We supply teaching and research laboratories with stand hardware. Customers want a two-jaw flask clamp with its bosshead built in, which fixes straight to a stand rod and holds a flask by the neck.

1. **Stand rods.** It must fit 12 mm and 12.7 mm vertical rods, and should take any from 8 to 16 mm. It must go on from the side, without stripping the stand.
2. **Glassware.** It holds round necks and tubes of 20 to 55 mm outside diameter, put in from the front. No metal may touch the glass.
3. **Load.** A filled 500 ml flask weighs 10 N, with its centre of mass 100 mm below the grip.
4. **Grip.** A light fingertip turn of 0.2 N m must squeeze the glass with at least 30 N, and the setting must not run back.
5. **Speed.** Going from a grip on a 20 mm tube to jaws that let in a 55 mm neck should take no more than 10 turns.
6. **Angle.** The jaws roll through a full turn about the clamp's long axis and lock anywhere by hand, at 1 N m. Locked, they must hold the filled flask leaning 30 degrees either way.
7. **Hold on the rod.** Tightened by hand to 1 N m, the clamp must not slide under 50 N along the rod, nor sag under the flask.
8. **Reach.** The neck's axis must stand at least 110 mm from the rod's axis, to leave room for a heating mantle.
9. **Mass.** No more than 190 g, since it often sits high on a light stand.
10. **Surroundings.** Indoor use at 0 to 50 °C, with splashes of water. It is wiped with detergent or 70% ethanol, and never autoclaved.
11. **Volume and price.** We need 50,000 a year, at a factory cost of no more than 1.50 US dollars each, packed.

**Design reasoning**

**1. What the flask asks of each joint**

Three joints share one load.
- Grip: 30 N from each side carries 10 N along the neck if friction on the glass reaches 10 / (2 × 30) = 0.17. A soft rubbery face should give that.
- Roll lock: a lean of 30 degrees gives 10 × 100 × sin 30° = 500 N mm. A 55 mm neck also sits about 11 mm off the clamp's axis, which makes it 595 N mm.
- Rod clamp: with the neck some 135 mm from the rod, the flask tips the clamp with about 1.35 N m.

**2. One line from glass to rod**

I put jaws, swivel and rod clamp along one axis. A separate bosshead holding a plain shaft would also roll and lock, but it needs a second clamp screw, knob and threaded boss where a stud and nut will do. A ball joint would tilt as well, which nobody asks for, and needs a split socket. The price settles it: an M8 stud fixed in the head screws into the bosshead's barrel, and a winged nut jams against it.

**3. Three fingers that find the neck**

The head has two fixed fingers 23 mm apart. The jaw has one, which closes between them, so small tubes are held although the tips cross. Each finger bends 40 degrees, and the hollows of the bends face each other and centre the glass. Fully open, the covered tips stand about 72 mm apart.

Fingers taper from 6.3 mm at the root to 5 mm at the tip. At 0.2 N m the single finger takes about 56 N, acting at worst at the bend, 24 mm from its root: 56 × 24 / 24.5 mm³ = 55 MPa.

**4. Fast jaws that don't run back**

A screw joins the two castings through a barrel nut in each. The nuts turn in their bores, so the screw stays straight while the jaw swings.
- From a 20 mm tube to a 55 mm opening, the nuts part from 24.1 to 36.1 mm. One thread of 1 mm pitch needs 12 turns, which is too many.
- A 2 mm lead on M6 has a lead angle of 6.8 degrees and could run back with a little oil.
- I therefore use two threads: M6 × 1 left hand near the knob and M5 × 0.8 right hand at the tail. They move the nuts 1.8 mm a turn, so it takes 6.7 turns, with lead angles of only about 3.3 degrees. The screw also drives the jaw open, so no spring is needed.

At a friction of 0.15, each newton of pull costs 1.14 N mm, so 0.2 N m gives 176 N. On a 55 mm neck the screw pulls 15.4 mm from the hinge and the glass pushes about 60 mm from it: 176 × 15.4 / 60 = 45 N.

**5. A lock meant to stay tight when the head slips**

For each newton in the stud, the lock nut's torque is 0.199 (lead) + 0.623 (thread) + 0.900 (face) = 1.72 N mm, so 1 N m gives 580 N. The head must slip in two threads at once: 580 × 2 × 0.623 = 720 N mm.

If the nut turned with a slipping head, it would loosen. Its thread can drag it with 0.199 + 0.623 = 0.82 N mm per newton. A full barrel face would resist with about the same. I relieve the face to 11 mm, so the nut bears on a rim of 11 to 13 mm and resists with 0.90. That is barely enough, and with oil, at a friction of 0.10, it is 0.60 against 0.61. The rim must be set further out before release; the model doesn't have that yet.

**6. Squaring the clamp to the rod**

A closed ring can't go on from the side, so the rod clamp is a C with a 20 mm opening. An M6 screw pushes the rod into a 90 degree V, which suits every diameter. Torque per newton is 0.159 + 0.463 + 0.230 (tip) = 0.85 N mm, so 1 N m gives 1,170 N.

The V is 25 mm high and needs draft to leave the die, but a drafted V lets the rod rock. I leave a band 6 mm high without draft in its middle, where the rod beds. It resists tipping up to 1,170 × 3 mm = 3.5 N m.

The C-arm is a rib with a flange, 12 mm deep at its crown. A solid bar of that depth and width would have about half as much section again. I estimate the highest stress at 150 to 167 MPa, to be tested.

**7. Metal, plastic and price**

- **Jaw, bosshead, lock nut:** zinc, die cast and chromed. At this volume the dies pay, and the price rules out milling these shapes. The V stays as cast. Cast aluminium would be lighter, but yields near 160 MPa, too low for this C-arm; zinc yields near 220.
- **Head:** aluminium, die cast and chromed, with the clevis as cast. It is strong enough for fingers at 55 MPa, and a zinc head would put the clamp 11 g over its mass. Chrome costs more on aluminium.
- **Screws and stud:** C10C wire, cold headed, with rolled threads, nickel plated. Threads are rolled 0.08 mm under size and taps cut 0.08 mm over, to leave room for plating.
- **Barrel nuts:** turned from free-cutting steel, cross-drilled and tapped. One blank serves both.
- **Knobs:** polypropylene, moulded over the screws' knurled heads, so no fastening is needed.
- **Finger covers:** TPE sleeves with a 0.9 mm wall, moulded straight on a simple core. They bend as they are pushed on.
- **Bought:** one stainless spring pin, ISO 8752, 2.5 × 10, for the hinge. It is tight in the head and free in the jaw's 2.6 mm hole.

**8. Order of assembly**

1. Mould the knobs on their screws.
2. Press the stud into the head, with the anvil in the empty clevis.
3. Push on the three covers.
4. Slide in the barrel nuts, from opposite sides.
5. Run the jaw screw through the head's nut until its knob seats.
6. Spin the loose jaw onto the tail until the tail is flush with the jaw's boss. This times the two threads: one turn out shifts the full opening by about 5 mm.
7. Swing the jaw into the clevis and drive in the pin.
8. Add lock nut, bosshead and rod screw, then try the full travel.

**9. Check against the brief**

1. Rods: met. The V and screw take 5 to 19 mm, from the side.
2. Glassware: met. The opening is 72 mm, and 20 and 55 mm necks both seat in the fixed fingers' bends. Only covers touch the glass.
3. Load: met by calculation at the finger and lock, but missed at the rod clamp until the C-arm's rib is deepened (see 7). Freshly tightened with a dry screw, the rod clamp carries the flask by calculation. The covers' friction on wet glass is to be tested, as is the grip left after long standing, since the covers and the zinc finger creep.
4. Grip: met by calculation, 45 N on a 55 mm neck and 56 N on a 20 mm tube. Nor does it run back: even at a friction of 0.10 the friction angle is 6.6 degrees, against leads of about 3.3.
5. Speed: met, 6.7 turns.
6. Angle: met by calculation at the lock, 720 N mm against 595. The stud's press fit in the aluminium head must hold as much, which is to be tested. The leaning neck also loads one fixed finger with 5 × 100 / 11.5 = 43 N more than the other. At 45 N of grip that nearly lifts it off the other finger, so it tilts a little in the soft covers; how far is to be tested. A filled flask can't be held level by its neck, which needs 1,000 N mm. Rolling the head also moves it 1.25 mm a turn, and after 15 / 1.25 = 12 turns outward it unscrews. Nothing in the model prevents that: it needs a stop, or a warning mark on the stud if the buyer, still to be asked, accepts one.
7. Hold on the rod: missed, as the C-arm can yield under an oiled screw and creeps under lasting load; its rib must be deepened, as set out below. Freshly tightened with a dry screw, it holds by calculation: friction at the V and tip gives 2.41 × 1,170 × 0.15 = 420 N, and tipping takes 1.35 of 3.5 N m, or 1.35 + 0.595 = 1.95 N m with the flask leaning 30 degrees, as both load the same band. To be tested.
8. Reach: met, about 128 mm at worst (8 mm rod, 55 mm neck, head rolled a full turn inward).
9. Mass: met, at about 170 g. The C-arm and fingers are stout, and with a zinc head the clamp would weigh about 201 g. Aluminium saves 7.9 cm³ × (6.7 − 2.7) = 32 g.
10. Surroundings: to be tested, with splashes, detergent and 70% ethanol on covers, knobs and plating, at 0 and 50 °C. The covers set the limit, at about 60 °C.
11. Price: not costed. Quotes for 50,000 a year, with plating, assembly and packing, have to be added up against the 1.50 dollars. As-cast working faces, moulded-on knobs, a shared nut blank and a single bought part serve it.

The weakest spot is the C-arm. An oiled screw pushes with about 1,600 N at 1 N m, which brings the zinc to about its yield. Zinc also creeps under steady stress, so a clamp left on its stand for long needs retightening. A filled flask hangs on this arm, so before release its rib must be deepened until an oiled screw leaves it clear of yield and, after long standing, the screw still pushes with the (1,350 + 595) / 3 = 648 N that keeps a leaning flask from sagging. The depth has to be worked out and tested under lasting load, and it may add no more than the 190 − 170 = 20 g that the aluminium head leaves free. The model doesn't have the deeper rib yet: it is still 12 mm deep.

design.py (build123d, millimetres) builds the pieces and their assembly, and ends with product, the parts list, where each made piece names the folder of its shop programs. Its other words: bodies: what moves as one, the first standing still; joins: how the copies of a body hold; joints: a tree, each at 0 in the pose drawn; after: joints that move first; holds_by: the pair that keeps a setting, or hand, or load; stops: copies that meet at the end of a range; loops: pins that close a linkage; order: each copy with the way it comes from, and how far; show: about six seconds of the product at work; stands: false if it is held, hung or bolted down; mounted: what a wall, door or bench holds; set: formed after fitting; comes_out: pulls right out; along: threaded on before the wire is fixed; carries: the load of its use; yearly: how many are made in a year; spec: the ratings, loads, sizes and flows of such a product.

FILE: design.py
"""Three-finger swivel flask clamp with bosshead. X runs along the clamp, from the jaw's hinge toward the stand rod."""
import math

from build123d import *


DRAFT = 1.5
SLOPE = math.tan(math.radians(DRAFT))
AXIS_Z, HEAD_ROLL, LOCK_ROLL, WING_ROLL = 12.5, 13, 45, 31
ON_END = (Align.CENTER, Align.CENTER, Align.MIN)
THREAD_ROOM, LEAD_IN = 0.08, 0.3  # screws are rolled under size and taps cut over size by THREAD_ROOM, for fit and plating

# Fingers, for flask necks and tubes of 5 to 70
FINGER_ROOT, FINGER_TIP, FINGER_BEND, BEND_R = 24, 20.5, 40, 6
ROOT_D, BEND_D, TIP_D = 6.3, 5.6, 5  # under the covers
COVER_WALL, COVER_GRIP = 0.7, 0.4  # the cover is a straight sleeve, stretched and bent as it is pushed on
FORK_SPAN, FORK_BASE_D = 23, 6.6
FORK = Pos(-40, 16.5) * Rot(0, 0, -13)
PRONGS = [FORK * Pos(0, 0, side * FORK_SPAN / 2) for side in (1, -1)]
FINGER_X, FINGER_Y = -44, -6
FINGER = Pos(FINGER_X, FINGER_Y) * Rot(180, 0, 0)

# Head and jaw. A row is a section: x, near side, ridge, far side, half height, fullness
HEAD_BOSS, JAW_BOSS, BOSS_D, BOSS_H = Vector(-17.5, 14.2), Vector(-22, -9.5), 13, 17
SOCKET_END, SOCKET_R, ROUND = 22, 6.3, math.sqrt(0.5)
SOCKET_ROWS = [(SOCKET_END, -SOCKET_R, 0, SOCKET_R, SOCKET_R, ROUND), (15, -SOCKET_R, 0, SOCKET_R, SOCKET_R, ROUND),
               (8, -SOCKET_R, 0, 6.6, 6, 0.85), (2, -6, 2.5, 8.3, 5.7, 1.1), (-3, -5.8, 7.5, 12.3, 5.8, 1.3),
               (-8, -5, 12.5, 17, 6.3, 1.3), (-14, -4, HEAD_BOSS.Y, 19.3, 7.4, 1.3)]
CHEEK_FRONT = [(-3.5, -7), (-8, 7), (-11, 11)]
ARM_ROWS = [(-6, 5.8, 10.5, 13, 5, 1.8), (-14, 7.2, HEAD_BOSS.Y, 18, 6.3, 1.8), (-22, 8.8, HEAD_BOSS.Y, 19, 6.6, 1.8), (-29.5, 11, HEAD_BOSS.Y, 17.4, 6.3, 1.2)]
TONGUE_W, EYE_R, TONGUE_BACK, HEEL_Y, HEEL_R = 4.4, 4.5, 35, -6, 2
JAW_ROWS = [(-10, -9.5, -5.5, -1.3, 2.3, 5), (-20, -15, -9.5, -4, 7, 3), (-24, -15.2, -9.5, -4, 7.3, 3),
            (FINGER_X, FINGER_Y - 3.3, FINGER_Y, FINGER_Y + 3.3, 3.25, 1.1)]
SLOT_L, SLOT_H, SLOT_AHEAD, SLOT_SKEW = 14.3, 6.7, 1, 20
SLOT_CLOSE = 15  # the head's slot closes round the screw toward the wing knob, to leave it a seat
HEAD_SLOT, JAW_SLOT = Pos(HEAD_BOSS) * Pos(-SLOT_AHEAD, 0), Pos(JAW_BOSS) * Pos(-SLOT_AHEAD, 0) * Rot(0, 0, -SLOT_SKEW)
CLEVIS_W, CLEVIS_END, EYE_ROOM, JAW_SHUT = 4.7, 7.5, 5, 15  # the width is at the floor, which the tongue meets when shut
PAD_AT, PAD_D, PAD_SKEW = 6.6, 9.5, 18  # the wing knob's seat behind the boss, square to the screw at full opening
PIN_D, PIN_BORE, PIN_L, PIN_HOLE = 2.5, 1.5, 10, 2.6  # spring pin ISO 8752

# Jaw drive
BORE_D, NUT_D, NUT_EDGE = 9, 8.9, 0.3
NUT_HEAD_D, NUT_PROUD, NUT_LAND = 9.6, 0.4, 0.25  # countersunk heads, one above and one below, keep the screw off the slots' walls
HEAD_THREAD, HEAD_PITCH, JAW_THREAD, JAW_PITCH = 6, 1, 5, 0.8  # left hand at the knob, right hand at the tail
KNOB_GAP, HEAD_THREAD_L, JAW_THREAD_L, JAW_SCREW_L = 15, 21.5, 29, 52.5  # with the knob on its seat, the tail is flush with the jaw's boss
WING_SPAN, WING_ROOT, WING_TIP, WING_H, WING_HUB_D, WING_NECK_D, WING_NECK = 27, 7.5, 5.5, 8.5, 12.5, 10, 3.5
WING_HOLE_D, WING_HOLE_AT = 3.2, 9.3
KNURL_D, KNURL_L, WING_SEAT, KNOB_SEAT = 8, 4, 5.5, 4.5  # the screws' heads inside the knobs

# Swivel
STUD_D, STUD_PITCH, STUD_NECK, STUD_L = 8, 1.25, 6, 32  # threaded stud and jam nut
SPIGOT_D, SPIGOT_L, SOCKET_D, SOCKET_DEPTH = 6.55, 10, 6.5, 10.6  # knurled press fit
LOCK_X, LOCK_L, LOCK_D, LOCK_SPAN, LOCK_WING = 29, 10, 15, 33, 2
RECESS_D, RECESS = 9, 1.8  # lets the nut back over the end of the stud's thread

# Bosshead, for stand rods of 5 to 19; the barrel backs the V's lip up to 17
STAND_ROD_D = 12.7  # rod 12: 12 to 12.7
BARREL_X, BARREL_D, BARREL_BLEND, BARREL_DEPTH, BARREL_THREAD = LOCK_X + LOCK_L, 14, 0.8, 21, 17.2  # depths
RELIEF_D, RELIEF = 11, 1  # the lock nut bears on the barrel's rim only, so it stays put and stays tight if the head slips
VEE_X, VEE_H, VEE_WALL, VEE_LIP, VEE_BACK, VEE_R, VEE_BLEND = 64, 25, 2.1, 10.5, 13.5, 0.9, 3.5
VEE_LAND = 6  # the V is left as cast; the rod beds on this band without draft
VEE = Pos(VEE_X, 0) * Rot(0, 0, -45)  # a 90 degree V: its lip lies along X, its back along Y
ROD_BOSS_X, ROD_BOSS_L, ROD_BOSS_D = 91.5, 10.5, 13
FLANGE_R, FLANGE_T, FLANGE_H, HAUNCH = 11.3, 4, 12, 4
FLANGE_RUN, FLANGE_ARC = 12.3, 140  # the flange leaves the V's back at a tangent
SPINE_X, SPINE_Y, SPINE_R, SPINE_DEPTH, SPINE_WEB, SPINE_BEAD = 81, 5, 19, 8, 4.6, 6.4  # the rib on its back
ROD_THREAD, ROD_PITCH, ROD_SCREW_L, KNOB_X = 6, 1, 34, 105
KNOB_D, KNOB_RIM, KNOB_HUB_D, KNOB_HUB, KNOB_DISH_D, KNOB_DISH, RIBS, RIB_D = 24.5, 5.2, 13.5, 7.3, 19.5, 2, 32, 1.6
KNOB_NOSE_D, KNOB_NOSE = 7.6, 1.5


def blank_d(d, pitch):
    """The diameter on which a thread is rolled."""
    return d - 0.65 * pitch - THREAD_ROOM


def section(x, near, ridge, far, half, full):
    """A rounded section across X, highest at the ridge, with draft on top and sides."""
    with BuildLine() as outline:
        for side, z in ((far, half), (near, half), (near, -half), (far, -half)):
            corner = (x, side - math.copysign(half * SLOPE, side - ridge), z - math.copysign((side - ridge) * SLOPE, z))
            Bezier((x, ridge, z), corner, (x, side, 0), weights=[1, full, 1])
    return Face(outline.wire())


def turned(outline, axis=Axis.Z):
    """A round body from its (radius, place along the axis) outline."""
    with BuildPart() as part:
        with BuildSketch(Plane.XZ if axis == Axis.Z else Plane.YX):
            Polygon(*outline, align=None)
        revolve(axis=axis)
    return part.part


def finger(grow=0):
    """A bent, tapering finger from the origin along -X, with every radius larger by grow."""
    root_r, bend_r, tip_r = (d / 2 + grow for d in (ROOT_D, BEND_D, TIP_D))
    lead = BEND_R * math.tan(math.radians(FINGER_BEND / 2))
    knuckle = lead - FINGER_ROOT
    tip = Plane(Pos(-FINGER_ROOT, 0) * Rot(0, 0, FINGER_BEND))
    with BuildPart() as part:
        add(turned([(0, 0), (root_r, 0), (bend_r, knuckle), (0, knuckle)], Axis.X))
        with BuildSketch(Plane.YZ.offset(knuckle)):
            Circle(bend_r)
        revolve(axis=Axis((knuckle, -BEND_R, 0), (0, 0, 1)), revolution_arc=FINGER_BEND)
        with BuildSketch(tip):
            with BuildLine():
                Polyline((-FINGER_TIP - tip_r, 0), (-lead, 0), (-lead, bend_r), (-FINGER_TIP, tip_r))
                RadiusArc((-FINGER_TIP - tip_r, 0), (-FINGER_TIP, tip_r), tip_r)
            make_face()
        revolve(axis=Axis(tip.origin, tip.x_dir))
    return part.part


def boss(at):
    with BuildPart() as part:
        with BuildSketch(Pos(at)):
            Circle(BOSS_D / 2)
        extrude(amount=BOSS_H / 2, both=True, taper=1)
        fillet([e for e in part.edges().filter_by(GeomType.CIRCLE) if abs(e.center().Z) > 1], 0.9)
    return part.part


def slot(place, length=24, close=0):
    """The screw's slot through a boss, widening toward -Y; its front end leans in by close degrees more."""
    with BuildPart() as part:
        for y in (BOSS_D, BOSS_D - length):
            wider, shorter = 2 * (BOSS_D - y) * SLOPE, (y + BOSS_D / 2) * math.tan(math.radians(close))
            with BuildSketch(Plane.XZ.offset(-y)), Locations((shorter / 2, 0)):
                SlotOverall(SLOT_L + wider - shorter, SLOT_H + wider)
        loft(ruled=True)
    return place * part.part


def clevis():
    """The room for the tongue. Its floor is the jaw's stop."""
    floor = [Vector(x, EYE_R).rotate(Axis.Z, TONGUE_BACK - JAW_SHUT) for x in (-1.5, -10)]
    with BuildPart() as part:
        with BuildSketch():
            Polygon((CLEVIS_END + 0.2, -10), (CLEVIS_END - 0.2, 2.5), (3, EYE_ROOM), (-1.5, EYE_ROOM), *floor, (-12, -10), align=None)
        extrude(amount=CLEVIS_W, both=True)
        with BuildSketch(Plane.XZ.offset(-EYE_R - 1)):
            Rectangle(40, CLEVIS_W)
        extrude(amount=20, taper=-1, mode=Mode.INTERSECT)
        fillet([e for e in part.edges() if abs(e.center().Z) > 1], 0.4)
    return part.part


def head_form():
    """The head before its holes are made."""
    with BuildPart() as head:
        loft([section(*row) for row in SOCKET_ROWS])
        fillet(head.faces().sort_by(Axis.X)[-1].edges(), 1.3)
        with BuildSketch():
            Polygon(*CHEEK_FRONT, (-20, 11), (-20, -7), align=None)
        extrude(amount=BOSS_H, both=True, mode=Mode.SUBTRACT)
        fillet(head.edges(Select.NEW).filter_by(GeomType.LINE, reverse=True), 1)
        loft([section(*row) for row in ARM_ROWS])
        add(boss(HEAD_BOSS))
        with BuildSketch(Pos(HEAD_BOSS) * Rot(0, 0, PAD_SKEW) * Plane.XZ.offset(-PAD_AT).location):
            Circle(PAD_D / 2)
        extrude(amount=PAD_AT / 2, taper=-PAD_SKEW - DRAFT)
        for angle in range(0, 181, 15):
            with BuildSketch(FORK * Rot(0, angle, 0) * Pos(0, 0, FORK_SPAN / 2) * Rot(0, 90, 0)):
                Circle((ROOT_D + (FORK_BASE_D - ROOT_D) * math.sin(math.radians(angle)) ** 2) / 2)
        loft()
        add([place * finger() for place in PRONGS])
        add([slot(HEAD_SLOT, close=SLOT_CLOSE), clevis()], mode=Mode.SUBTRACT)
    return head.part


def drilled(d, mouth, depth, way):
    """A blind hole along X with the drill's point."""
    return turned([(0, mouth), (d / 2, mouth), (d / 2, mouth + way * depth), (0, mouth + way * (depth + 0.3 * d))], Axis.X)


def countersunk(mouth, d, sink_d, depth):
    """A hole that goes in against the Z of mouth, with a 90 degree countersink."""
    return mouth * turned([(0, 0), (sink_d / 2, 0), (d / 2, (d - sink_d) / 2), (d / 2, -depth), (0, -depth)])


def make_head():
    with BuildPart() as head:
        add(head_form())
        add(countersunk(Pos(HEAD_BOSS) * Pos(0, 0, BOSS_H / 2), BORE_D, NUT_HEAD_D, BOSS_H), mode=Mode.SUBTRACT)
        Hole(PIN_D / 2)
        add(drilled(SOCKET_D, SOCKET_END, SOCKET_DEPTH, -1), mode=Mode.SUBTRACT)
        add(countersunk(Plane.YZ.offset(SOCKET_END), SOCKET_D, SOCKET_D + LEAD_IN, 1), mode=Mode.SUBTRACT)
    return head.part


def jaw_form():
    """The jaw before its holes are made."""
    root = Vector(JAW_ROWS[0][:2]) - Vector(0.5, 0.1)
    back = [Vector(x, EYE_R).rotate(Axis.Z, TONGUE_BACK) for x in (-10.3, 0)]
    with BuildPart() as jaw:
        with BuildSketch():
            with BuildLine():
                Polyline(root, *back)
                RadiusArc(back[1], (EYE_R, 0), EYE_R)
                FilletPolyline((EYE_R, 0), (EYE_R, HEEL_Y), (0, HEEL_Y), radius=HEEL_R)
                TangentArc((0, HEEL_Y), root, tangent=(-1, 0))
            make_face()
        extrude(amount=TONGUE_W / 2, both=True)
        fillet(jaw.edges().filter_by(Axis.Z, reverse=True), 0.5)
        loft([section(*row) for row in JAW_ROWS], ruled=True)
        add(boss(JAW_BOSS))
        add(FINGER * finger())
        add(slot(JAW_SLOT), mode=Mode.SUBTRACT)
    return jaw.part


def make_jaw():
    with BuildPart() as jaw:
        add(jaw_form())
        add(countersunk(Pos(JAW_BOSS) * Rot(180, 0, 0) * Pos(0, 0, BOSS_H / 2), BORE_D, NUT_HEAD_D, BOSS_H), mode=Mode.SUBTRACT)
        Hole(PIN_HOLE / 2)
    return jaw.part


def make_cover():
    with BuildPart() as cover:
        add(finger(COVER_WALL))
        fillet(cover.faces().sort_by(Axis.X)[-1].edges(), 0.5)
        add(finger(-COVER_GRIP / 2), mode=Mode.SUBTRACT)
    return cover.part


def make_hinge_pin():
    with BuildPart() as pin:
        with BuildSketch():
            Circle(PIN_D / 2)
            Circle(PIN_BORE / 2, mode=Mode.SUBTRACT)
            Rectangle(PIN_D, 0.2, align=(Align.MIN, Align.CENTER), mode=Mode.SUBTRACT)
        extrude(amount=PIN_L / 2, both=True)
    return pin.part


def barrel_nut(thread):
    r, head, foot, top = NUT_D / 2, NUT_HEAD_D / 2, -BOSS_H / 2, BOSS_H / 2 + NUT_PROUD
    with BuildPart() as nut:
        add(turned([(0, foot), (r - NUT_EDGE, foot), (r, foot + NUT_EDGE), (r, top - NUT_LAND - head + r), (head, top - NUT_LAND), (head, top), (0, top)]))
        with Locations(Plane.YZ):
            Hole(thread / 2)
    return nut.part


def make_head_nut():
    return barrel_nut(HEAD_THREAD)


def make_jaw_nut():
    return barrel_nut(JAW_THREAD)


def screw_head(d, pitch, seat):
    """Outline of a screw from its thread's end up; the knob's face is at 0."""
    r, head, top = blank_d(d, pitch) / 2, KNURL_D / 2, seat + KNURL_L
    return [(d / 2, 0), (r, 0), (r, seat - 0.3), (r + 0.3, seat), (head - 0.3, seat), (head, seat + 0.3), (head, top - 0.3), (head - 0.3, top), (0, top)]


def screw_tip(d, pitch, z):
    return [(0, z), (d / 2 - 0.7 * pitch, z), (d / 2, z + 0.7 * pitch)]


def make_jaw_screw():
    tail, step, r = JAW_THREAD_L - JAW_SCREW_L, -HEAD_THREAD_L, blank_d(JAW_THREAD, JAW_PITCH) / 2
    return turned([*screw_tip(JAW_THREAD, JAW_PITCH, -JAW_SCREW_L), (JAW_THREAD / 2, tail), (r, tail), (r, step - HEAD_PITCH), (HEAD_THREAD / 2, step),
                   *screw_head(HEAD_THREAD, HEAD_PITCH, WING_SEAT)])


def make_rod_screw():
    return turned([*screw_tip(ROD_THREAD, ROD_PITCH, -ROD_SCREW_L), *screw_head(ROD_THREAD, ROD_PITCH, KNOB_SEAT)])


def stud_neck():
    """Outline of the stud above its thread; the shoulder that seats on the socket is at 0."""
    return [(blank_d(STUD_D, STUD_PITCH) / 2, -STUD_NECK - 0.6), (STUD_D / 2, -STUD_NECK), (STUD_D / 2, 0),
            (SPIGOT_D / 2, 0), (SPIGOT_D / 2, SPIGOT_L - 1), (SPIGOT_D / 2 - 0.4, SPIGOT_L), (0, SPIGOT_L)]


def make_stud():
    runout = -STUD_NECK - STUD_PITCH
    return turned([*screw_tip(STUD_D, STUD_PITCH, -STUD_L), (STUD_D / 2, runout), (blank_d(STUD_D, STUD_PITCH) / 2, runout), *stud_neck()])


def wing_holes():
    with BuildPart() as holes:
        with Locations((0, 0, WING_NECK)), GridLocations(2 * WING_HOLE_AT, 0, 2, 1):
            Cone(WING_HOLE_D / 2, WING_HOLE_D / 2 - 0.2, WING_H - 2, align=ON_END)
    return holes.part


def wing_knob_form():
    """The wing knob with the screw's room filled."""
    tip = WING_SPAN / 2
    with BuildPart() as knob:
        with BuildSketch(Plane.XY.offset(WING_NECK)) as plan:
            Polygon((tip, WING_TIP / 2), (0, WING_ROOT / 2), (-tip, WING_TIP / 2), (-tip, -WING_TIP / 2), (0, -WING_ROOT / 2), (tip, -WING_TIP / 2), align=None)
            Circle(WING_HUB_D / 2)
            fillet([v for v in plan.vertices() if abs(v.Y) > 1], 2.3)
        extrude(amount=WING_H)
        draft(knob.faces().filter_by(Plane.XY, reverse=True), Plane.XY.offset(WING_NECK), DRAFT)
        fillet(knob.faces().sort_by(Axis.Z)[-1].edges(), 0.9)
        Cone(WING_NECK_D / 2 - WING_NECK * SLOPE, WING_NECK_D / 2, WING_NECK, align=ON_END)
        fillet(knob.faces().sort_by(Axis.Z)[0].edges(), 0.3)
        fillet([e for e in knob.edges().filter_by(GeomType.CIRCLE) if math.isclose(e.radius, WING_NECK_D / 2)], 0.5)
        add(wing_holes(), mode=Mode.SUBTRACT)
    return knob.part


def make_wing_knob():
    return wing_knob_form() - make_jaw_screw()


def round_knob_form():
    """The round knob with the screw's room filled."""
    rim, top, lean = KNOB_D / 2 - RIB_D / 2, KNOB_HUB + KNOB_RIM, KNOB_RIM * SLOPE
    with BuildPart() as rib:
        Cone(RIB_D / 2, RIB_D / 2 - lean, KNOB_RIM - 0.5, align=ON_END)
        fillet(rib.faces().sort_by(Axis.Z)[-1].edges(), 0.5)
    with BuildPart() as knob:
        add(turned([(0, 0), (KNOB_NOSE_D / 2 - 0.2, 0), (KNOB_NOSE_D / 2, KNOB_NOSE), (KNOB_HUB_D / 2 - lean, KNOB_NOSE), (KNOB_HUB_D / 2, KNOB_HUB),
                    (rim + lean, KNOB_HUB), (rim, top), (KNOB_DISH_D / 2, top), (KNOB_DISH_D / 2 - 0.4, top - KNOB_DISH), (0, top - KNOB_DISH)]))
        fillet([e for e in knob.edges().filter_by(GeomType.CIRCLE) if e.radius < rim + lean / 2], 0.4)
        with Locations((0, 0, KNOB_HUB)), PolarLocations(rim, RIBS):
            add(rib.part)
    return knob.part


def make_round_knob():
    return round_knob_form() - make_rod_screw()


def lock_recess():
    face = -LOCK_L / 2
    return turned([(0, face), (RECESS_D / 2 + 0.3, face), (RECESS_D / 2 - 0.3, face + RECESS), (0, face + RECESS)], Axis.X)


def lock_nut_form():
    """The lock nut before it is drilled and tapped, along X."""
    with BuildPart() as nut:
        with BuildSketch():
            SlotOverall(LOCK_SPAN, LOCK_L - 0.6, rotation=90)
        extrude(amount=LOCK_WING / 2, both=True)
        fillet(nut.edges().filter_by(Axis.Z, reverse=True), 0.6)
        with BuildPart() as ring:
            Cylinder(LOCK_D / 2, LOCK_L, rotation=(0, 90, 0))
            fillet(ring.edges().filter_by(GeomType.CIRCLE), 0.6)
        fillet([e for e in nut.edges().filter_by(Axis.X) if abs(abs(e.center().Y) - LOCK_D / 2) < 0.5 < abs(e.center().Z)], 1)
        add(lock_recess(), mode=Mode.SUBTRACT)
    return nut.part


def make_lock_nut():
    with BuildPart() as nut:
        add(lock_nut_form())
        add(countersunk(Plane.YZ.offset(LOCK_L / 2), STUD_D, STUD_D + 2 * LEAD_IN, LOCK_L), mode=Mode.SUBTRACT)
    return nut.part


def seat():
    """The V and the C-arm's rim as one wall: the V's back runs on into the rim without a step, and comes down to its height through a blend."""
    half = VEE_H / 2
    with BuildPart() as wall:
        with BuildSketch() as plan:
            with BuildLine():
                inner, outer = (JernArc((-t, FLANGE_RUN), (0, 1), FLANGE_R + t, -FLANGE_ARC) for t in (0, VEE_WALL))
                Polyline(inner @ 0, (0, 0), (VEE_LIP, 0), (VEE_LIP, -VEE_WALL), (-VEE_WALL, -VEE_WALL), outer @ 0)
                Line(inner @ 1, outer @ 1)
            make_face()
            fillet([v for v in plan.vertices() if v.Y < 1], VEE_R)
        extrude(amount=VEE_LAND / 2)
        extrude(wall.faces().sort_by(Axis.Z)[-1], half - VEE_LAND / 2, taper=1)
        with BuildSketch(Plane.YZ) as side:
            Polygon((-5, 0), (40, 0), (40, FLANGE_H / 2), (VEE_BACK, FLANGE_H / 2), (VEE_BACK - 0.1, half), (-5, half), align=None)
            fillet(side.vertices().sort_by_distance((VEE_BACK, FLANGE_H / 2))[0], VEE_BLEND)
            fillet(side.vertices().sort_by_distance((VEE_BACK, half))[0], VEE_R)
        extrude(amount=40, both=True, mode=Mode.INTERSECT)
        fillet([e for e in wall.edges().group_by(Axis.Z)[-1] if e.center().Y < 1], 0.5)
        mirror(about=Plane.XY)
    return VEE * wall.part


def bow(centre, half):
    """An arc of the C-arm from the boss round to the barrel; half is the upper half of its (radius, height) section."""
    with BuildPart() as part:
        with BuildSketch(Pos(centre) * Rot(0, 0, -5) * Plane.XZ.location) as cut:
            Polygon(*half, *[(r, -z) for r, z in half[-2:0:-1]], align=None)
            fillet([v for v in cut.vertices() if abs(v.Y) > 1], 0.55)
        revolve(axis=Axis(centre, (0, 0, 1)), revolution_arc=190)
    return part.part


def barrel_relief():
    return turned([(0, BARREL_X), (RELIEF_D / 2, BARREL_X), (RELIEF_D / 4, BARREL_X + RELIEF), (0, BARREL_X + RELIEF)], Axis.X)


def bosshead_form():
    """The bosshead before it is drilled and tapped."""
    rim, back, root, boss_end = FLANGE_R + VEE_WALL / 2, FLANGE_R + FLANGE_T, SPINE_R - SPINE_DEPTH, ROD_BOSS_X + ROD_BOSS_L
    with BuildPart() as room:
        with BuildSketch(VEE):
            with Locations((FLANGE_R, FLANGE_RUN)):
                Circle(rim)
            with Locations((-VEE_WALL / 2, -VEE_WALL / 2)):
                Rectangle(VEE_BACK, FLANGE_RUN, align=Align.MIN)
        extrude(amount=VEE_H, both=True)
    flange = bow((VEE * Pos(FLANGE_R, FLANGE_RUN)).position, [(rim - 0.5, 0), (rim - 0.4, FLANGE_H / 2 - 0.3), (back, FLANGE_H / 2 - 0.7), (back + HAUNCH, 0)])
    spine = bow((SPINE_X, SPINE_Y, 0), [(root, 0), (root + 0.1, SPINE_WEB / 2), (SPINE_R - 2.7, SPINE_WEB / 2),
                                        (SPINE_R - 2.2, SPINE_BEAD / 2), (SPINE_R - 0.1, SPINE_BEAD / 2), (SPINE_R, 0)])
    with BuildPart() as body:
        with BuildSketch(Plane.YZ.offset(BARREL_X)):
            Circle(BARREL_D / 2)
        extrude(amount=VEE_X + BARREL_D / 2 - BARREL_X)
        chamfer(body.faces().sort_by(Axis.X)[0].edges(), 0.5)
        add([barrel_relief(), room.part], mode=Mode.SUBTRACT)
        add(seat())
        fillet(body.edges(Select.NEW), BARREL_BLEND)
        add([flange - room.part, spine - room.part])
        with BuildPart() as rod_boss:
            add(turned([(0, ROD_BOSS_X - 0.6), (ROD_BOSS_D / 2, ROD_BOSS_X + 0.3), (ROD_BOSS_D / 2, boss_end), (0, boss_end)], Axis.X))
            fillet(rod_boss.edges().filter_by(GeomType.CIRCLE), 0.7)
    return body.part


def make_bosshead():
    with BuildPart() as body:
        add(bosshead_form())
        add(drilled(STUD_D - STUD_PITCH, BARREL_X, BARREL_DEPTH, 1), mode=Mode.SUBTRACT)
        with Locations(Plane.ZY.offset(-BARREL_X)):
            Hole(STUD_D / 2, BARREL_THREAD)
        add(countersunk(Plane.YZ.offset(ROD_BOSS_X + ROD_BOSS_L), ROD_THREAD, ROD_THREAD + 2 * LEAD_IN, ROD_BOSS_L + 1), mode=Mode.SUBTRACT)
    return body.part


# Where the pieces lie
BASE = Pos(0, 0, AXIS_Z)
HEAD = BASE * Rot(HEAD_ROLL, 0, 0)
DRIVE = HEAD_BOSS - JAW_BOSS
ACROSS = Rot(0, 0, math.degrees(math.atan2(DRIVE.Y, DRIVE.X)))
WING = HEAD * Pos(HEAD_BOSS) * ACROSS * Rot(0, 90, 0) * Pos(0, 0, KNOB_GAP) * Rot(0, 0, WING_ROLL)
KNOB = BASE * Pos(KNOB_X, 0) * Rot(0, 90, 0)
LOCK = BASE * Pos(LOCK_X + LOCK_L / 2, 0) * Rot(LOCK_ROLL, 0, 0)

if __name__ == "__main__":
    cover = make_cover()
    assembly = Compound(children=[
        BASE * make_bosshead(),  # Bosshead-1
        KNOB * make_rod_screw(),  # Rod screw-1
        KNOB * make_round_knob(),  # Round knob-1
        LOCK * make_lock_nut(),  # Lock nut-1
        HEAD * Pos(SOCKET_END, 0) * Rot(0, -90, 0) * make_stud(),  # Stud-1
        HEAD * make_head(),  # Head-1
        HEAD * make_jaw(),  # Jaw-1
        HEAD * make_hinge_pin(),  # Hinge pin-1
        *[HEAD * place * cover for place in (*PRONGS, FINGER)],  # Cover
        HEAD * Pos(HEAD_BOSS) * ACROSS * make_head_nut(),  # Head nut-1
        HEAD * Pos(JAW_BOSS) * ACROSS * Rot(180, 0, 0) * make_jaw_nut(),  # Jaw nut-1
        WING * make_jaw_screw(),  # Jaw screw-1
        WING * make_wing_knob(),  # Wing knob-1
    ])


def spot(place, x=0, y=0, z=0):
    return list((place * Pos(x, y, z)).position)


def thread(male, d, pitch, start, end, left=False):
    return {"male": male, "d": d, "pitch": pitch, "from": start, "to": end, "left": left}


def made(folder, material, finish, *threads):
    return {"folder": folder, "material": material, "finish": finish, "threads": list(threads)}


def act(name, joint, hands, by, curve):
    return {"act": name, "joint": joint, "from": curve[0][0], "to": curve[-1][0], **hands, "by": by, "curve": curve, "source": "worked"}


ALONG, PIVOT, BELOW = [1, 0, 0], list(Plane(HEAD).z_dir), list(-Plane(HEAD).z_dir)
OUTWARD, INWARD = list(Plane(WING).z_dir), list(-Plane(WING).z_dir)
LEAD = HEAD_PITCH + JAW_PITCH
SHUT = 360 * (DRIVE.length - (HEAD_BOSS - JAW_BOSS.rotate(Axis.Z, -JAW_SHUT)).length) / LEAD
OPEN = -360 * (KNOB_GAP - PAD_AT) / HEAD_PITCH
ROD_IN = 360 * (KNOB_X - ROD_BOSS_X - ROD_BOSS_L) / ROD_PITCH
ROD_OUT = ROD_IN - 360 * ROD_SCREW_L / ROD_PITCH
LOCK_BACK = 360 * (LOCK_X + RECESS - SOCKET_END - STUD_NECK - STUD_PITCH) / STUD_PITCH  # to the end of the stud's thread
STUD_OUT = -360 * STUD_L / STUD_PITCH  # the head unscrews altogether
ON_ROD = 360 * (KNOB_X - ROD_SCREW_L - VEE_X - STAND_ROD_D / 2 * (1 + math.sqrt(2))) / ROD_PITCH  # the tip touches the stand rod
ROD_CLEAR, ON_NECK = -13 * 360, -510  # the stand rod passes the tip; the covers touch a 28 neck
CROSSWISE = 90 - HEAD_ROLL  # the roll that lays a held tube square to the stand rod
ROUND_GRIP = {"grip": "Round knob-1", "at": spot(KNOB, z=KNOB_HUB + KNOB_RIM / 2), "hold": "Bosshead-1"}
LOCK_GRIP = {"grip": "Lock nut-1", "at": spot(LOCK, y=LOCK_SPAN / 2 - LOCK_L / 4), "hold": "Head-1"}
HEAD_GRIP = {"grip": "Head-1", "at": spot(HEAD, (CLEVIS_END + SOCKET_END) / 2), "hold": "Bosshead-1"}
WING_GRIP = {"grip": "Wing knob-1", "at": spot(WING, z=WING_NECK + WING_H / 2), "hold": "Head-1"}
ROD_RUB, JAW_RUB = [["Rod screw-1", "Bosshead-1"], "thread friction"], [["Jaw screw-1", "Head nut-1"], ["Jaw screw-1", "Jaw nut-1"], "thread friction"]
LOCK_RUB = [["Lock nut-1", "Bosshead-1"], ["Lock nut-1", "Stud-1"]]
ZINC, WIRE, BAR, BLUE = "zinc", "cold-heading steel C10C", "free-cutting steel 11SMnPb30", "#1c8fe0 plastic"

product = {
    "name": "Three-finger swivel flask clamp with bosshead",
    "yearly": 50000,
    "pieces": {
        "Bosshead": made("bosshead", ZINC, "chrome", thread(False, STUD_D, STUD_PITCH, [BARREL_X, 0, 0], [BARREL_X + BARREL_THREAD, 0, 0]),
                         thread(False, ROD_THREAD, ROD_PITCH, [ROD_BOSS_X, 0, 0], [ROD_BOSS_X + ROD_BOSS_L, 0, 0])),
        "Rod screw": made("rod_screw", WIRE, "nickel", thread(True, ROD_THREAD, ROD_PITCH, [0, 0, -ROD_SCREW_L], [0, 0, 0])),
        "Round knob": made("round_knob", "PP", BLUE),
        "Lock nut": made("lock_nut", ZINC, "chrome", thread(False, STUD_D, STUD_PITCH, [RECESS - LOCK_L / 2, 0, 0], [LOCK_L / 2, 0, 0])),
        "Stud": made("stud", WIRE, "nickel", thread(True, STUD_D, STUD_PITCH, [0, 0, -STUD_L], [0, 0, -STUD_NECK - STUD_PITCH])),
        "Head": made("head", "aluminium", "chrome"),
        "Jaw": made("jaw", ZINC, "chrome"),
        "Hinge pin": {"bought": "spring pin ISO 8752 2.5 x 10 C", "material": "stainless steel 420", "finish": "stainless steel", "grams": 0.24},
        "Cover": {**made("cover", "TPE", "#ee5322 plastic"), "set": True},
        "Head nut": made("head_nut", BAR, "nickel", thread(False, HEAD_THREAD, HEAD_PITCH, [-NUT_D / 2, 0, 0], [NUT_D / 2, 0, 0], left=True)),
        "Jaw nut": made("jaw_nut", BAR, "nickel", thread(False, JAW_THREAD, JAW_PITCH, [-NUT_D / 2, 0, 0], [NUT_D / 2, 0, 0])),
        "Jaw screw": made("jaw_screw", WIRE, "nickel", thread(True, HEAD_THREAD, HEAD_PITCH, [0, 0, -HEAD_THREAD_L], [0, 0, 0], left=True),
                          thread(True, JAW_THREAD, JAW_PITCH, [0, 0, -JAW_SCREW_L], [0, 0, JAW_THREAD_L - JAW_SCREW_L])),
        "Wing knob": made("wing_knob", "PP", BLUE)},
    "bodies": {"bosshead": ["Bosshead-1"], "rod screw": ["Rod screw-1", "Round knob-1"], "lock nut": ["Lock nut-1"],
               "head": ["Head-1", "Stud-1", "Hinge pin-1", "Cover-1", "Cover-2"], "jaw": ["Jaw-1", "Cover-3"],
               "head nut": ["Head nut-1"], "jaw screw": ["Jaw screw-1", "Wing knob-1"], "jaw nut": ["Jaw nut-1"]},
    "joins": [["Round knob-1", "Rod screw-1", "overmould"], ["Wing knob-1", "Jaw screw-1", "overmould"],
              ["Stud-1", "Head-1", "press"], ["Hinge pin-1", "Head-1", "press"],
              ["Cover-1", "Head-1", "press"], ["Cover-2", "Head-1", "press"], ["Cover-3", "Jaw-1", "press"]],
    "joints": [
        {"name": "rod clamp", "type": "screw", "on": "bosshead", "moves": "rod screw", "at": spot(KNOB), "axis": [-1, 0, 0], "pitch": ROD_PITCH,
         "range": [ROD_OUT, ROD_IN], "comes_out": True},
        {"name": "roll", "type": "screw", "on": "bosshead", "moves": "head", "at": spot(LOCK), "axis": ALONG, "pitch": STUD_PITCH,
         "range": [STUD_OUT, LOCK_BACK], "comes_out": True, "after": {"lock": -LOCK_BACK}, "holds_by": ["Lock nut-1", "Bosshead-1"]},
        {"name": "lock", "type": "screw", "on": "head", "moves": "lock nut", "at": spot(LOCK), "axis": ALONG, "pitch": STUD_PITCH,
         "range": [-LOCK_BACK, 0]},  # it seats at minus the roll, so this range locks every angle of a full turn inward
        {"name": "head nut", "type": "hinge", "on": "head", "moves": "head nut", "at": spot(HEAD, *HEAD_BOSS), "axis": PIVOT},
        {"name": "grip", "type": "screw", "on": "head nut", "moves": "jaw screw", "at": spot(WING), "axis": INWARD, "pitch": -HEAD_PITCH, "range": [OPEN, SHUT],
         "after": {"roll": 0}},
        {"name": "jaw nut", "type": "screw", "on": "jaw screw", "moves": "jaw nut", "at": spot(HEAD, *JAW_BOSS), "axis": INWARD, "pitch": JAW_PITCH},
        {"name": "jaw", "type": "hinge", "on": "head", "moves": "jaw", "at": spot(HEAD), "axis": PIVOT}],  # it and both nuts go only as far as the screw takes them
    "loops": [{"between": ["jaw", "jaw nut"], "at": spot(HEAD, JAW_BOSS.X, JAW_BOSS.Y, BOSS_H / 3), "axis": PIVOT}],
    "stops": [{"joint": "grip", "at": OPEN, "between": ["Wing knob-1", "Head-1"]}, {"joint": "grip", "at": SHUT, "between": ["Jaw-1", "Head-1"]},
              {"joint": "lock", "at": 0, "between": ["Lock nut-1", "Bosshead-1"]}, {"joint": "roll", "at": LOCK_BACK, "between": ["Lock nut-1", "Bosshead-1"]},
              {"joint": "rod clamp", "at": ROD_IN, "between": ["Round knob-1", "Bosshead-1"]}],
    "order": [
        {"group": "jaw", "steps": [{"put": ["Jaw-1"]}, {"put": ["Cover-3"], "along": "Jaw-1"}, {"put": ["Jaw nut-1"], "from": BELOW, "travel": 20}]},
        {"group": "jaw screw", "steps": [{"put": ["Jaw screw-1"]}, {"put": ["Wing knob-1"], "from": OUTWARD, "travel": 12}]},  # moulded in place
        {"group": "rod screw", "steps": [{"put": ["Rod screw-1"]}, {"put": ["Round knob-1"], "from": ALONG, "travel": 10}]},  # moulded in place
        {"put": ["Head-1"]},
        {"put": ["Stud-1"], "from": ALONG, "travel": 15},  # pressed to a stop while the bare clevis can take the press's anvil
        {"put": ["Cover-1", "Cover-2"], "along": "Head-1"},
        {"put": ["Head nut-1"], "from": PIVOT, "travel": 25},
        {"put": ["@jaw screw"], "from": OUTWARD, "travel": 55},
        {"put": ["@jaw"], "from": INWARD, "travel": 40},  # with the knob on its seat, spun on until the tail is flush, then swung into the clevis
        {"put": ["Hinge pin-1"], "from": PIVOT, "travel": 20},
        {"put": ["Lock nut-1"], "from": ALONG, "travel": 30},
        {"put": ["Bosshead-1"], "from": ALONG, "travel": 20},
        {"put": ["@rod screw"], "from": ALONG, "travel": 40}],
    "show": [{"move": {"grip": OPEN, "rod clamp": ON_ROD, "roll": 0}, "seconds": 2}, {"move": {"lock": -360, "roll": 0}, "seconds": 0.6},
             {"move": {"roll": CROSSWISE}, "seconds": 0.8}, {"move": {"lock": -CROSSWISE, "roll": CROSSWISE}, "seconds": 0.6},
             {"move": {"grip": 0, "rod clamp": 0, "roll": CROSSWISE}, "seconds": 2}],
    "stands": False, "mounted": ["Bosshead-1"],
    "carries": [{"on": ["Cover-1", "Cover-2", "Cover-3"], "newtons": 10}],
    "spec": {
        "size": [205, None, None], "grams": 170, "wetted": [], "meets": ["water", "ethanol"], "range_c": [0, 60],
        "mates": [["Bosshead-1", "rod 12"]],  # the V takes the rod
        "work": [{"drive": "grip", "by": "finger", "out": "jaw", "travel": 68, "newtons": 2000}],  # N mm about the hinge: 30 N at the fingers
        "loads": [{"joint": "rod clamp", "newton_metres": 1}, {"joint": "lock", "newton_metres": 1}, {"joint": "grip", "newton_metres": 0.2}],
        "acts": [
            act("open the rod screw", "rod clamp", ROUND_GRIP, ROD_RUB, [[0, 10], [ROD_CLEAR, 10]]),
            {"act": "put on the stand rod", "mate": "rod 12", "grip": "Bosshead-1", "at": spot(BASE, BARREL_X + BARREL_D), "by": ["weight"], "curve": [[0, 2], [20, 2]], "source": "worked"},
            act("tighten the rod screw", "rod clamp", ROUND_GRIP, [*ROD_RUB, "stand rod in the V"], [[ROD_CLEAR, 10], [ON_ROD, 10], [ON_ROD + 60, 800]]),
            act("roll the head", "roll", HEAD_GRIP, [["Stud-1", "Bosshead-1"]], [[CROSSWISE, 30], [0, 30]]),  # the lock nut is still slack from the last use
            act("tighten the lock nut", "lock", LOCK_GRIP, LOCK_RUB, [[-360, 15], [-15, 15], [0, 1000]]),  # it ends on the barrel's rim
            act("open the jaws", "grip", WING_GRIP, JAW_RUB, [[0, 15], [OPEN, 15]]),
            act("close on the flask neck", "grip", WING_GRIP, [*JAW_RUB, "covers on the glass"], [[OPEN, 15], [ON_NECK, 15], [ON_NECK + 45, 150]]),
            act("release the flask", "grip", WING_GRIP, [*JAW_RUB, "covers on the glass"], [[ON_NECK + 45, 90], [ON_NECK, 15], [OPEN, 15]]),
            act("slacken the lock nut", "lock", LOCK_GRIP, LOCK_RUB, [[0, 800], [-15, 15], [-360, 15]]),
            act("loosen the rod screw", "rod clamp", ROUND_GRIP, [*ROD_RUB, "stand rod in the V"], [[ON_ROD + 60, 600], [ON_ROD, 10], [ROD_CLEAR, 10]])]},
}
